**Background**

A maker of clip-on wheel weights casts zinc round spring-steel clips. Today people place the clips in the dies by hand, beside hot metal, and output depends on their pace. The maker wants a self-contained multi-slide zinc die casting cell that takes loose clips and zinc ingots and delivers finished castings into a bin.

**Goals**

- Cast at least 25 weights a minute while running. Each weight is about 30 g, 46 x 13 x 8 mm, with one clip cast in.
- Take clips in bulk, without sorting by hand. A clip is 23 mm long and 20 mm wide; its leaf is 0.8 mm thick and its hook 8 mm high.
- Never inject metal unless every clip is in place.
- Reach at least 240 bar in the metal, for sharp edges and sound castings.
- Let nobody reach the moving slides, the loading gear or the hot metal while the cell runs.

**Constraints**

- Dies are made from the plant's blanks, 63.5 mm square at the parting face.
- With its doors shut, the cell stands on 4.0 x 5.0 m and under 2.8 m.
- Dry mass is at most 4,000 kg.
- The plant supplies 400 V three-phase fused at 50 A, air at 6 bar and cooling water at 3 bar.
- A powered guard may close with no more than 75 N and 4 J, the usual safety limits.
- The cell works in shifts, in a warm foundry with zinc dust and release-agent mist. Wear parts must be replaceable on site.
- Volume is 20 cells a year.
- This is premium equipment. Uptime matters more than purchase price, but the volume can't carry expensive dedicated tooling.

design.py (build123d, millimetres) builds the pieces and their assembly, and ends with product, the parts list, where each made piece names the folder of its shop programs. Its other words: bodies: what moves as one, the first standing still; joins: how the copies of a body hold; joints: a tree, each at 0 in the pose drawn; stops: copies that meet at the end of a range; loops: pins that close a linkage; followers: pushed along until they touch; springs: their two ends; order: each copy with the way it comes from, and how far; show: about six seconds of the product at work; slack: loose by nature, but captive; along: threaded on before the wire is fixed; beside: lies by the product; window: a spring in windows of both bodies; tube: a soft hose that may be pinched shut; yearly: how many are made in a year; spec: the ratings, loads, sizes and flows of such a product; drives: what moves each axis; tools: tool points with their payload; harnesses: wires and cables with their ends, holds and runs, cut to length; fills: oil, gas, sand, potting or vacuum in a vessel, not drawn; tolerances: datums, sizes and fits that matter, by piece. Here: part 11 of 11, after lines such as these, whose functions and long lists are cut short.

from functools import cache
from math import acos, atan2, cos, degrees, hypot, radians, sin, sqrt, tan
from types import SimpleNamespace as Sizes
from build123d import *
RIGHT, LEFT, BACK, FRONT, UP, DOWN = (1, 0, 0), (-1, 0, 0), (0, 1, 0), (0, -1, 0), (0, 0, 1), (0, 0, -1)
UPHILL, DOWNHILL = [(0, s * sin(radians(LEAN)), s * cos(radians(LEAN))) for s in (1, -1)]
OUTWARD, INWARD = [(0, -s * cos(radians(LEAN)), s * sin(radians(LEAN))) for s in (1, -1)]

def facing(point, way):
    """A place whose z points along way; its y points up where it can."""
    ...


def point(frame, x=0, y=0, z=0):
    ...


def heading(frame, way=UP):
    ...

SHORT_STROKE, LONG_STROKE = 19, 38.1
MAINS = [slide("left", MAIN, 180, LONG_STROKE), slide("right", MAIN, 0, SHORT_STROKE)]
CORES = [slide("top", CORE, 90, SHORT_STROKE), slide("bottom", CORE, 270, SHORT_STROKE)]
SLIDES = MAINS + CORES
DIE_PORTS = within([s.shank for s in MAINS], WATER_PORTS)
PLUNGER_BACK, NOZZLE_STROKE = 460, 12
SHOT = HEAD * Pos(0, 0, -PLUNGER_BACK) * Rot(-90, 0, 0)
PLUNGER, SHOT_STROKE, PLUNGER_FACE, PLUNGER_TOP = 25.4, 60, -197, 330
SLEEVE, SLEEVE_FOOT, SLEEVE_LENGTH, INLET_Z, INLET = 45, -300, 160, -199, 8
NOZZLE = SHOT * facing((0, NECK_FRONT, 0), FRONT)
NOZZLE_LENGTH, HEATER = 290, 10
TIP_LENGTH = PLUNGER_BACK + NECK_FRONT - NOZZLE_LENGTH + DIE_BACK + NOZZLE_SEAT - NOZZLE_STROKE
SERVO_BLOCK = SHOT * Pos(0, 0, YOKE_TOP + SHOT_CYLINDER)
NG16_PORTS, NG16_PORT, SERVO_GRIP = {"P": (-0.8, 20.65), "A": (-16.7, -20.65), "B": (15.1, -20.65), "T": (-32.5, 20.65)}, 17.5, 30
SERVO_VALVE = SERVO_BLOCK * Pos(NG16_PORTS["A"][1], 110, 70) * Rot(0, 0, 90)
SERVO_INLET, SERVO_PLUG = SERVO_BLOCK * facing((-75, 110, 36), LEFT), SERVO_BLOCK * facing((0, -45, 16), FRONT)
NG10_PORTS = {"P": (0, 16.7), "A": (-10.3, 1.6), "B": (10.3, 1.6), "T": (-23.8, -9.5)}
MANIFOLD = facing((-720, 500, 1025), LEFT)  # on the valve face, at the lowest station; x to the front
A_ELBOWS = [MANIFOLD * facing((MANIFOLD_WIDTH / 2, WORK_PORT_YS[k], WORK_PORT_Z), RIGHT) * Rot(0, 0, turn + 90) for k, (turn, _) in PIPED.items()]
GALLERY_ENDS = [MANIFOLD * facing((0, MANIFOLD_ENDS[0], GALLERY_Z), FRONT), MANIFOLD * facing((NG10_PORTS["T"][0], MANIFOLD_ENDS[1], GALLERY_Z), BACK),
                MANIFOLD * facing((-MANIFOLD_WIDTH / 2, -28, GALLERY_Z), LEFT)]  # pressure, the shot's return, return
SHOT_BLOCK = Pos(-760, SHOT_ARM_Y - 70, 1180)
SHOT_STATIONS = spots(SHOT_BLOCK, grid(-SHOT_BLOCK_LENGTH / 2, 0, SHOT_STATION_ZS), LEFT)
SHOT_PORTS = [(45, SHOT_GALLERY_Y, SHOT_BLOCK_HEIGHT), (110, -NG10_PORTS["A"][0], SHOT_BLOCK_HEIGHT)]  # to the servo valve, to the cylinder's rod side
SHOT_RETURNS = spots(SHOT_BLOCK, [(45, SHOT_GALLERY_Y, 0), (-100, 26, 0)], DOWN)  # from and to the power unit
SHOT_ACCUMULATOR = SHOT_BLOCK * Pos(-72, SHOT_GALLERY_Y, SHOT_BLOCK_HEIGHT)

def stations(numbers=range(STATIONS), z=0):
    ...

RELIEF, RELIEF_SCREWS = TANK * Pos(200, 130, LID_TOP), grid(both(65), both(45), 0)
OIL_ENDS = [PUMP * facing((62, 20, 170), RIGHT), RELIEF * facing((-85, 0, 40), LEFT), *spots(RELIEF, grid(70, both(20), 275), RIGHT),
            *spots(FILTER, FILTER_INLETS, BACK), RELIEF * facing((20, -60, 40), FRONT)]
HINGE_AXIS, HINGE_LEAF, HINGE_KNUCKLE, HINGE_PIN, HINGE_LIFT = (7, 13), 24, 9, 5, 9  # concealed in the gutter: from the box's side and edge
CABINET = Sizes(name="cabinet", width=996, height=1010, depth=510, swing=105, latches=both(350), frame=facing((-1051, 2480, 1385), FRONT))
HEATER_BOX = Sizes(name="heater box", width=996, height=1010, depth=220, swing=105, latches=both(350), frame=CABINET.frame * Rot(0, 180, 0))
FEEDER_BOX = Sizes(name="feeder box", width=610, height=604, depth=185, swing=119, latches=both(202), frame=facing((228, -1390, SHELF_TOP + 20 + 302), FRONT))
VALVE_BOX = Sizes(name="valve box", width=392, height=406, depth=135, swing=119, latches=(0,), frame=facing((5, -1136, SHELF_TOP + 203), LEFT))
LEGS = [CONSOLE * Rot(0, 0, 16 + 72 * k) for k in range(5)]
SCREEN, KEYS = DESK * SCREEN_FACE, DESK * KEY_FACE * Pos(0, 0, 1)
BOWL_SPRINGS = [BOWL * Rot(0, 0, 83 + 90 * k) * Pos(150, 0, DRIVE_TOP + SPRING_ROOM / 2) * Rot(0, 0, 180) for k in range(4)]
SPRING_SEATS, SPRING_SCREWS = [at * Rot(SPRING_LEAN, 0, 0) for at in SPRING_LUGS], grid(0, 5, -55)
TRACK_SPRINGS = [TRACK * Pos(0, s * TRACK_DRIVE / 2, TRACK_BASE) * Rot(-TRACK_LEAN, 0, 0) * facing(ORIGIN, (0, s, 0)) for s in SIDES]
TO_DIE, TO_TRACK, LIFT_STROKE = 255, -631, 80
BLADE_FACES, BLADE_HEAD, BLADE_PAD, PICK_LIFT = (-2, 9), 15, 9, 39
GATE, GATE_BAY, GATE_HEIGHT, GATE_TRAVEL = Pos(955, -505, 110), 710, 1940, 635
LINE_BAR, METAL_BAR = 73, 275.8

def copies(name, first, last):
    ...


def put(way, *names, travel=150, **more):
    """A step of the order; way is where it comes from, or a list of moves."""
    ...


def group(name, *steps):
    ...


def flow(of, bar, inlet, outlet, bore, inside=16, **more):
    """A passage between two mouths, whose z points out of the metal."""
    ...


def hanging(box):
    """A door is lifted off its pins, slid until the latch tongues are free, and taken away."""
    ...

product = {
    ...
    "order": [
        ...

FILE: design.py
        group("cabinet",
            put(UP, "Cabinet shell-1"),
            put(DOWN, "Cabinet floor-1"),
            put(UP, "Cabinet roof-1"),
            put(FRONT, "Cabinet rim-1"),
            put(FRONT, "Hinge pin half-3", "Hinge pin half-4"),
            put(UP, "Stay bracket-1", travel=60),
            put(BACK, "Heater box-1"),
            put(BACK, "Short DIN rail-3", "Short DIN rail-4"),
            put(BACK, "Cabinet rim-2"),
            put(UP, "Stay bracket-3", travel=60),
            put(BACK, "Hinge pin half-5", "Hinge pin half-6"),
            put(BACK, "Tie mount-16"),
            put(BACK, *copies("Screw M8x25", 27, 30)),
            put(FRONT, *copies("Nut M8", 1, 4)),
            put(FRONT, "Gear plate-1"),
            put(FRONT, "Screw M6x16-13"),
            put(FRONT, *copies("Nut M8", 5, 8)),
            put(FRONT, *copies("DIN rail", 1, 3)),
            put(FRONT, *copies("Screw M4x10", 9, 14)),
            put(FRONT, *copies("Slotted duct", 1, 3)),
            put(FRONT, *copies("Screw M4x10", 15, 20)),
            put(FRONT, *copies("Circuit breaker", 1, 8)),
            put(FRONT, *copies("Contactor", 1, 3)),
            put(BACK, *copies("Heater relay", 1, 5), "Terminal strip-5"),
            put(DOWN, "Cable entry-1", travel=30),
            put(BACK, "Edge grommet-1", travel=20),
            put(FRONT, "Power supply-1"),
            put(FRONT, "Safety relay-1", "Safety relay-2", "Temperature limiter-1"),
            put(FRONT, "Controller-1"),
            put(FRONT, "Terminal strip-2", "Terminal strip-3"),
            put(DOWN, *copies("Cable gland", 15, 20)),
            put(UP, *copies("Gland nut", 1, 6), travel=30),
            put(DOWN, "Power gland-1", "Power gland-2"),
            put(UP, "Power gland nut-1", "Power gland nut-2"),
            put(RIGHT, "Cabinet cooler-1"),
            put(LEFT, *copies("Screw M6x16", 14, 17)),
            put(UP, "Heater transformer-1"),
            put(UP, "Control transformer-1"),
            put([(0, 0, -90), (0, -600, 0)], *copies("Screw M6x16", 18, 25)),
            put(UP, "Eye bolt-1", "Eye bolt-2"),
            *[put([(0, 0, -90), (x, 0, 0), (0, -600, 0)], nut) for nut, x in zip(copies("Nut M16", 5, 6), (100, -100))],
            put(UP, "Beacon base-1", "Green lens-1", "Amber lens-1", "Red lens-1"),
            put(DOWN, "Panel nut-3"),
        ),
        put(UP, "@cabinet"),
        put([(0, 0, 70), (0, -700, 0)], *copies("Screw M8x16", 21, 24)),
        group("cabinet door",
            put(UP, "Cabinet door-1"),
            put(BACK, "Hinge socket half-3", "Hinge socket half-4"),
            put(BACK, "Stay bracket-2", "Door stay-1"),
            put(BACK, "Cabinet seal-1"),
            put(FRONT, "Latch housing-3", "Latch housing-4"),
            put(BACK, "Panel nut-4", "Panel nut-5"),
            put(BACK, "Latch cam-3", "Latch cam-4"),
        ),
        put(hanging(CABINET), "@cabinet door"),
        group("heater box door",
            put(UP, "Heater box door-1"),
            put(FRONT, "Hinge socket half-5", "Hinge socket half-6"),
            put(FRONT, "Stay bracket-4", "Door stay-2"),
            put(FRONT, "Cabinet seal-2"),
            put(BACK, "Latch housing-5", "Latch housing-6"),
            put(FRONT, "Panel nut-6", "Panel nut-7"),
            put(FRONT, "Latch cam-5", "Latch cam-6"),
            put(BACK, "Main switch-1"),
            put(FRONT, "Tie mount-17"),
        ),
        put(hanging(HEATER_BOX), "@heater box door"),
        group("console",
            put(UP, "Console leg-1"),
            put(UP, "Console leg-2"),
            put(UP, "Console leg-3"),
            put(UP, "Console leg-4"),
            put(UP, "Console leg-5"),
            put(UP, "Console hub-1"),
            put(DOWN, "Console hub-2"),
            put(UP, "Console post-1"),
            put(UP, "Post flange-1"),
            put(DOWN, "Castor fork-1", "Castor wheel-1"),
            put(DOWN, "Castor fork-2", "Castor wheel-2"),
            put(DOWN, "Castor fork-3", "Castor wheel-3"),
            put(DOWN, "Castor fork-4", "Castor wheel-4"),
            put(DOWN, "Castor fork-5", "Castor wheel-5"),
            put([(0, 0, 20), heading(LEGS[0], (100, 0, 0))], "Nut M10-4"),
            put([(0, 0, 20), heading(LEGS[1], (100, 0, 0))], "Nut M10-5"),
            put([(0, 0, 20), heading(LEGS[2], (100, 0, 0))], "Nut M10-6"),
            put([(0, 0, 20), heading(LEGS[3], (100, 0, 0))], "Nut M10-7"),
            put([(0, 0, 20), heading(LEGS[4], (100, 0, 0))], "Nut M10-8"),
            group("desk",
                put(UP, "Desk floor-1"),
                put(FRONT, "Desk skin-1"),
                put(LEFT, "Left desk side-1"),
                put(RIGHT, "Right desk side-1"),
            ),
            put(UP, "@desk"),
            put(UP, *copies("Screw M8x16", 25, 28), travel=30),
            put(DOWN, "Console handle-1"),
            put(UP, "Screw M8x25-31", "Screw M8x25-32", travel=30),
            put(heading(SCREEN), "Panel PC-1", "Touch screen-1"),
            put(heading(SCREEN, DOWN), *copies("Screw M4x10", 21, 24)),
            put(heading(KEYS), "Key plate-1"),
            put(heading(KEYS), "Selector switch-1", "Selector switch-2"),
            put(heading(KEYS), "Black button-1"),
            put(heading(KEYS), "Blue button-1", "Blue button-2"),
            put(heading(KEYS), *copies("Amber button", 1, 3)),
            put(heading(KEYS), "Green button-1", "Green button-2"),
            put(heading(KEYS), "Red button-1"),
            put(heading(KEYS), "Stop button-1"),
            put(heading(KEYS), "Key switch-1", "Key switch-2"),
            put(heading(KEYS, DOWN), *copies("Panel nut", 8, 21), travel=45),
        ),
        put(FRONT, "@console"),
        put(BACK, "Desk cover-1"),
        put(BACK, *copies("Screw M4x10", 25, 28)),
        group("feeder",
            put(UP, *copies("Table leg", 1, 5)),
            put(DOWN, *copies("Leg plug", 5, 9)),
            put(DOWN, "Table shelf-1"),
            put(DOWN, "Table left rail-1"),
            put(UP, "Table left rail-2"),
            put(DOWN, "Table right rail-1"),
            put(UP, "Table right rail-2"),
            put(DOWN, "Table cross rail-1", "Table cross rail-3"),
            put(UP, "Table cross rail-2", "Table cross rail-4"),
            put(DOWN, "Table back rail-1"),
            put(UP, "Table back rail-2"),
            put(DOWN, "Table step rail-1"),
            put(UP, "Table step rail-2"),
            put(UP, "Box spacer-1", "Box spacer-2"),
            put([(0, 0, -70), (-400, 0, 0)], "Controller hanger-1"),
            put(UP, "Table top-1"),
            put(UP, "Hub tab-1"),
            put(DOWN, *copies("Small foot", 5, 7)),
            put(DOWN, "Anchor foot-1", "Anchor foot-2"),
            put(UP, "Track pedestal-1", "Track pedestal-2"),
            put(UP, "Track base-1"),
            put(UP, "Track mass-1"),
            put([(0, 0, -90), (-400, 0, 0)], "Screw M10x35-21", "Screw M10x35-22"),
            put(UP, "Track magnet-1"),
            put(UP, "Screw M6x16-26", "Screw M6x16-27"),
            put(LEFT, "Track spring-1", "Track spring-2"),
            put(LEFT, "Track carrier-1"),
            put(heading(TRACK_SPRINGS[0]), "Spring clamp-1", "Spring clamp-2", travel=30),
            put(heading(TRACK_SPRINGS[0]), *copies("Screw M6x25", 1, 4)),
            put(heading(TRACK_SPRINGS[1]), "Spring clamp-3", "Spring clamp-4", travel=30),
            put(heading(TRACK_SPRINGS[1]), *copies("Screw M6x25", 5, 8)),
            group("escapement",
                put(UP, "Escapement post-1"),
                put(UP, "Escapement shelf-1"),
                put(UPHILL, "Escapement indexer-1", "Escapement table-1"),
                put(DOWNHILL, "Screw M5x20-1", "Screw M5x20-2"),
                put(UPHILL, "Clip dial-1"),
                put(UPHILL, "Clip magnet-3", "Clip magnet-4"),
                put(UPHILL, "Screw M5x20-3", "Screw M5x20-4"),
            ),
            put(UP, "@escapement"),
            put(UP, "Clip track-1"),
            put(UP, "Screw M6x40-13", "Screw M6x40-14"),
            put(UP, "Track cover-1"),
            put(UP, "Screw M4x20-1", "Screw M4x20-2"),
            put(LEFT, "Sensor post-1", "Sensor post-2"),
            put(DOWN, *copies("Screw M10x35", 23, 25)),
            put(UP, "Track sensor-1", "Track sensor-2"),
            put(FRONT, "Screw M6x25-9", "Screw M6x25-10", travel=30),
            group("loader",
                put(UP, "Column foot-1"),
                put(UP, "Loader column-1"),
                put(LEFT, "Loader arm-1"),
                put(FRONT, "Arm end post-1"),
                put(UP, "Arm end cap-1"),
                put(RIGHT, "Conduit tray-1"),
                put(LEFT, "Lift stop-1"),
                put(BACK, "Shock absorber-1", "Shock absorber-2", travel=70),
                put(LEFT, "Loader rail-1", "Loader rail-2"),
                put(LEFT, *copies("Screw M4x20", 3, 18)),
                put(BACK, "Loader block-1", "Loader block-2", travel=380),
                put(RIGHT, "Traverse cylinder-1", "Traverse slider-1"),
                put(RIGHT, "Screw M6x40-15", "Screw M6x40-16"),
                put(LEFT, "Loader carriage-1"),
                put(LEFT, *copies("Screw M4x20", 19, 26)),
                put(RIGHT, "Loader dog-1"),
                put(LEFT, "Screw M6x40-17", "Screw M6x40-18"),
                put(UP, "Screw M5x20-5", "Screw M5x20-6"),
                put(RIGHT, "Conduit mast-1"),
                put(RIGHT, "Screw M5x20-7", "Screw M5x20-8"),
                put(LEFT, "Lift cylinder-1", "Lift rods-1"),
                put(LEFT, *copies("Screw M6x40", 19, 22)),
                put(DOWNHILL, "Wrist actuator-1", "Wrist flange-1"),
                put(UPHILL, *copies("Screw M5x30", 25, 28), travel=35),
                put(INWARD, "Clip blade-1"),
                put(INWARD, "Screw M5x20-9", "Screw M5x20-10"),
                put(RIGHT, "Clip magnet-1", "Clip magnet-2"),
            ),
            put(UP, "@loader"),
            put(UP, *copies("Screw M10x35", 26, 29)),
            put(UP, *copies("Bowl mount", 1, 4)),
            group("bowl base",
                put(UP, "Bowl base-1"),
                put(UP, *copies("Spring lug", 1, 4)),
            ),
            put(RIGHT, "@bowl base"),
            put(UP, *copies("Screw M8x50", 9, 12)),
            put(UP, "Bowl magnet-1", "Bowl magnet-2"),
            put(UP, *copies("Screw M6x16", 28, 31)),
            group("bowl carrier",
                put(UP, "Bowl carrier-1"),
                put(DOWN, *copies("Spring lug", 5, 8)),
                put(DOWN, "Armature-1", "Armature-2"),
            ),
            put(UP, "@bowl carrier"),
            put(heading(BOWL_SPRINGS[0], LEFT), "Bowl spring-1", travel=60),
            put(heading(BOWL_SPRINGS[1], LEFT), "Bowl spring-2", travel=60),
            put(heading(BOWL_SPRINGS[2], LEFT), "Bowl spring-3", travel=60),
            put(heading(BOWL_SPRINGS[3], LEFT), "Bowl spring-4", travel=60),
            *[put([tuple(Vector(heading(seat, way)) * far) for way, far in ((BACK, 36), (LEFT, 90))], screw) for seat, screw in zip(SPRING_SEATS[:4], copies("Screw M12x35", 25, 28))],
            *[put(heading(seat, BACK), screw, travel=36) for seat, screw in zip(SPRING_SEATS[4:], copies("Screw M12x35", 29, 32))],
            group("bowl", {"put": ["Feeder bowl-1"]}, put(UP, "Bowl wiper-1"), put(UP, "Bowl discharge-1")),
            put(RIGHT, "@bowl", travel=500),
            put(UP, *copies("Screw M10x25", 27, 30)),
            put(UP, *copies("Hopper pad", 1, 4)),
            group("hopper",
                put(UP, "Hopper base-1"),
                put(UP, "Hopper body-1"),
                put(RIGHT, "Hopper cheek-1"),
                put(BACK, "Hopper back-1"),
                put(BACK, "Hopper slope-1"),
                put(LEFT, "Screw M6x16-44", "Screw M6x16-45"),
                put(RIGHT, "Screw M6x16-46", "Screw M6x16-47"),
                put(FRONT, "Cable gland-21"),
                put(BACK, "Gland nut-7"),
                put(BACK, "Tray vibrator-1"),
                put(DOWN, "Screw M6x16-32", "Screw M6x16-33"),
                put(BACK, "Hopper tray-1"),
                put(UP, "Screw M6x16-34", "Screw M6x16-35"),
                put(LEFT, "Hopper catch-1", "Hopper catch-2"),
                put(LEFT, *copies("Screw M5x12", 11, 14)),
                put(LEFT, "Level arm-1"),
                put(RIGHT, "Level sensor-1"),
                put(LEFT, *copies("Screw M5x12", 15, 18)),
            ),
            put(UP, "@hopper"),
            put([(0, 0, -100), (0, -400, 0)], *copies("Screw M8x40", 9, 12)),
            put(LEFT, "Feeder controller-1"),
            put(LEFT, "Feeder controller-2"),
            put(LEFT, "Feeder controller-3"),
            put(RIGHT, *copies("Screw M5x12", 19, 24)),
            put(LEFT, "Feeder hub-1", "Feeder hub-2"),
            put(LEFT, *copies("Screw M5x30", 29, 32)),
            group("valve box",
                put(UP, "Valve box-1"),
                put(UP, "Valve box rim-1"),
                put(LEFT, "Hinge pin half-7", "Hinge pin half-8"),
                put(LEFT, "Valve island-1"),
                put(RIGHT, "Screw M5x12-25", "Screw M5x12-26"),
                put(FRONT, "Cable gland-22"),
                put(BACK, "Gland nut-8"),
            ),
            put(LEFT, "@valve box"),
            put(UP, *copies("Screw M6x16", 36, 39)),
            group("feeder box",
                put(FRONT, "Feeder box-1"),
                put(FRONT, "Gland plate-3"),
                put(FRONT, "Short DIN rail-2"),
                put(FRONT, "Feeder box rim-1"),
                put(FRONT, "Hinge pin half-9", "Hinge pin half-10"),
                put([(60, 0, 0), (0, -150, 0)], "Tie mount-18"),
                put(LEFT, *copies("Cable gland", 23, 29)),
                put(FRONT, "Terminal strip-4"),
                put(LEFT, "Filter fan-1"),
                put(RIGHT, *copies("Screw M4x10", 29, 32)),
            ),
            put([(5, 0, 0), (0, -400, 0)], "@feeder box"),
            put(UP, *copies("Screw M6x16", 40, 43)),
            group("valve box door",
                put(UP, "Valve box door-1"),
                put(RIGHT, "Hinge socket half-7", "Hinge socket half-8"),
                put(RIGHT, "Valve box seal-1"),
                put(LEFT, "Latch housing-7"),
                put(RIGHT, "Panel nut-22"),
                put(RIGHT, "Latch cam-7"),
            ),
            put(hanging(VALVE_BOX), "@valve box door"),
            group("feeder box door",
                put(UP, "Feeder box door-1"),
                put(BACK, "Hinge socket half-9", "Hinge socket half-10"),
                put(BACK, "Feeder box seal-1"),
                put(FRONT, "Latch housing-8", "Latch housing-9"),
                put(BACK, "Panel nut-23", "Panel nut-24"),
                put(BACK, "Latch cam-8", "Latch cam-9"),
                put(FRONT, "Rating plate-1"),
                put(FRONT, "Green button-3"),
                put(FRONT, "Blue button-3"),
                put(FRONT, "Stop button-2"),
                put(FRONT, "Main switch-2"),
                put(BACK, "Tie mount-19"),
                put(BACK, *copies("Panel nut", 25, 27)),
            ),
            put(hanging(FEEDER_BOX), "@feeder box door"),
        ),
        put(FRONT, "@feeder"),
        group("left guard",
            put(UP, "Left bottom rail-1"),
            put(UP, "Left pane-1"),
            put(UP, "Left top rail-1"),
            put(LEFT, "Guard post-1"),
            put(RIGHT, "Guard post-2"),
            put(LEFT, *copies("Screw M8x50", 13, 15)),
            put(RIGHT, *copies("Screw M8x50", 16, 18)),
            put(DOWN, "Guard foot-1", "Guard foot-2"),
            *[put(UP, nut) for nut in ("Slot nut-1", "Slot nut-2")],
            put(BACK, "Gate switch-1", "Gate actuator-1"),
            put(BACK, "Screw M6x25-11", "Screw M6x25-12"),
        ),
        put(UP, "@left guard"),
        group("right guard",
            put(UP, "Fence rail-1"),
            *[put(FRONT, nut, travel=900) for nut in ("Slot nut-12", "Slot nut-11")],
            *[put(BACK, nut, travel=700) for nut in ("Slot nut-13", "Slot nut-14")],
            put(UP, "Fence mullion-1", "Fence mullion-2"),
            put(UP, "Front pane-1"),
            put(UP, "Fence lintel-1", "Fence lintel-2"),
            put(BACK, "Screw M8x50-19"),
            put(BACK, "Rear pane-1"),
            put(UP, "Slot nut-3", travel=250),
            put(UP, "Slot nut-4", travel=250),
            put(UP, "Fence rail-2"),
            put(FRONT, "Slot nut-5", travel=800),
            put(BACK, "Slot nut-6", travel=800),
            put(FRONT, "Slot nut-7", travel=800),
            put(FRONT, "Slot nut-8", travel=800),
            put(DOWN, "Screw M8x40-13", "Screw M8x40-14"),
            put(UP, "Screw M8x40-15", "Screw M8x40-16"),
            put(FRONT, "Front fence post-1"),
            put(BACK, "Rear fence post-1"),
            put(RIGHT, "Gate shaft-1"),
            put(FRONT, *copies("Screw M8x50", 20, 23)),
            put(BACK, "Screw M8x50-24", "Screw M8x50-25"),
            put(LEFT, "Return bottom rail-1"),
            put(LEFT, "Return pane-1"),
            put(LEFT, "Return post-1"),
            put(UP, "Return top rail-1"),
            put(RIGHT, "Screw M8x50-26", "Screw M8x50-27"),
            put(LEFT, "Screw M8x50-28"),
            put(LEFT, "Slot nut-9", travel=200),
            put(LEFT, "Slot nut-10", travel=200),
            put(DOWN, *copies("Guard foot", 3, 5)),
            put(RIGHT, "Gate switch-2"),
            put(RIGHT, "Screw M6x25-13", "Screw M6x25-14"),
            put(BACK, "Gate shoe-1"),
            put(BACK, "Shaft block-1"),
            put(LEFT, "Screw M8x50-29"),
            group("gate",
                put(UP, "Gate rail-1"),
                put(UP, "Gate pane-1"),
                put(UP, "Gate rail-2"),
                put(FRONT, "Gate stile-1"),
                put(BACK, "Gate stile-2"),
                put(FRONT, "Screw M8x50-30", "Screw M8x50-31"),
                put(BACK, "Screw M8x50-32", "Screw M8x50-33"),
                put(UP, "Gate actuator-2"),
            ),
            put(RIGHT, "@gate"),
            put([(0, 0, -35), (150, 0, 0)], "Gate guide-1", "Gate guide-2"),
            put(RIGHT, *copies("Screw M6x40", 25, 28)),
            put(RIGHT, "Screw M8x50-34"),
            put(UP, "Gate cylinder-1", "Gate slider-1"),
            put(UP, "Screw M6x40-23", "Screw M6x40-24"),
            put(UP, "Gate hanger-1"),
            put(UP, "Screw M5x12-27", "Screw M5x12-28"),
            put(UP, "Screw M8x25-33"),
            put(LEFT, "Gate valve plate-1"),
            put(LEFT, "Screw M6x16-48", "Screw M6x16-49"),
            put(UP, "Gate valve-1"),
            put(LEFT, *copies("Screw M4x10", 33, 36)),
        ),
        put(RIGHT, "@right guard"),
        put(FRONT, "Screw M6x25-15", "Screw M6x25-16"),
        put(FRONT, "Guard tie-1"),
        put(UP, "Screw M8x40-17", "Screw M8x40-18"),
        put(RIGHT, "Screw M8x50-35"),
        group("rear door", put(UP, "Rear door-1"), put(FRONT, "Hinge socket half-11", "Hinge socket half-12", "Gate actuator-3")),
        put([(0, 0, HINGE_LIFT + 0.5), (0, 150, 0)], "@rear door"),
        put(FRONT, *copies("Tie mount", 1, 9)),
        put(LEFT, "Tie mount-10", "Tie mount-11"),
        put(BACK, *copies("Tie mount", 20, 22)),
        put(LEFT, "Tie mount-23", "Tie mount-24"),
    ],
    "show": [
        {"move": {"lift": LIFT_STROKE, "wrist": 90, "dial": 90, "pump shaft": 360}, "seconds": 0.4},
        {"move": {"traverse": TO_TRACK, "dial": 270}, "seconds": 0.8},
        {"move": {"dial": 360}, "seconds": 0.25},
        {"move": {"lift": PICK_LIFT}, "seconds": 0.25},
        {"move": {"lift": LIFT_STROKE}, "seconds": 0.25},
        {"move": {"traverse": 0}, "seconds": 0.7},
        {"move": {"lift": 0, "wrist": 0}, "seconds": 0.3},
        {"move": {"traverse": TO_DIE}, "seconds": 0.4},
        {"move": {f"{s.name} rod": s.travel for s in CORES}, "seconds": 0.3},
        {"move": {"traverse": 0}, "seconds": 0.4},
        {"move": {f"{s.name} rod": s.travel for s in MAINS}, "seconds": 0.4},
        {"move": {"carriage": NOZZLE_STROKE}, "seconds": 0.25},
        {"move": {"plunger": SHOT_STROKE}, "seconds": 0.25},
        {"move": {"plunger": 0, "carriage": 0}, "seconds": 0.4},
        {"move": {f"{s.name} rod": 0 for s in SLIDES}, "seconds": 0.6},
        {"move": {"gate": GATE_TRAVEL}, "seconds": 2.2},
    ],
    "spec": {
        "grams": 3300000,
        "size": [3530, 4400, 2340],
        "volts": 400,
        "watts": 27000,
        "hot": {**dict.fromkeys(copies("Pot heater", 1, 6), 820), **dict.fromkeys(["Tip heater-1", *copies("Nozzle heater", 1, 2), *copies("Gooseneck heater", 1, 2)], 430)},
        "mates": [
            ["Motion manifold-1", "NG10 subplate", point(MANIFOLD), LEFT],
            ["Servo block-1", "NG16 subplate", point(SERVO_VALVE), UPHILL],
            ["Bell housing-1", "IEC 132 B5 bell"],
            ["Bell housing-1", "SAE B mount"],
            ["Fence mullion-1", "slot I8"],
        ],
        "work": [
            {"drive": "left rod", "by": "fluid", "out": "left shank", "travel": LONG_STROKE, "newtons": 71000, "rated": 9170},
            {"drive": "right rod", "by": "fluid", "out": "right shank", "travel": SHORT_STROKE, "newtons": 71000, "rated": 9170},
        ],
        "loads": [
            {"in": "Shot sleeve-1", "bar": METAL_BAR},
            {"in": "Nozzle body-1", "bar": METAL_BAR},
            {"in": "Base pipe-1", "bar": LINE_BAR},
        ],
        "flows": [
            flow("molten zinc", METAL_BAR, SHOT * facing((50, 0, INLET_Z), RIGHT), NOZZLE * Pos(0, 0, NOZZLE_LENGTH + TIP_LENGTH), 4.5, 4, open={"plunger": 0}, shut={"plunger": SHOT_STROKE / 2}),
            flow("oil", LINE_BAR, OIL_ENDS[6], RELIEF * Pos(20, 0, 80), 12, 18),
            flow("oil", LINE_BAR, SHOT_RETURNS[0], SHOT_ACCUMULATOR, 14, 18),
            flow("oil", LINE_BAR, SHOT_ACCUMULATOR, SHOT_BLOCK * Pos(SHOT_PORTS[0]), 16, 18),
            flow("oil", LINE_BAR, SERVO_INLET, SERVO_VALVE * Pos(*NG16_PORTS["P"]), 16),
            flow("oil", LINE_BAR, SERVO_VALVE * Pos(*NG16_PORTS["A"]), SERVO_BLOCK, 16),
            flow("oil", LINE_BAR, SHOT_STATIONS[1] * Pos(*NG10_PORTS["A"]), SHOT_BLOCK * Pos(SHOT_PORTS[1]), 8),
            flow("oil", LINE_BAR, GALLERY_ENDS[0], stations()[-1] * Pos(*NG10_PORTS["P"]), 8),
            flow("oil", LINE_BAR, stations()[4] * Pos(*NG10_PORTS["B"]), A_ELBOWS[3], 6),
            flow("water", 3, DIE_PORTS[0], DIE_PORTS[1], 4, 7),
        ],
    },
}
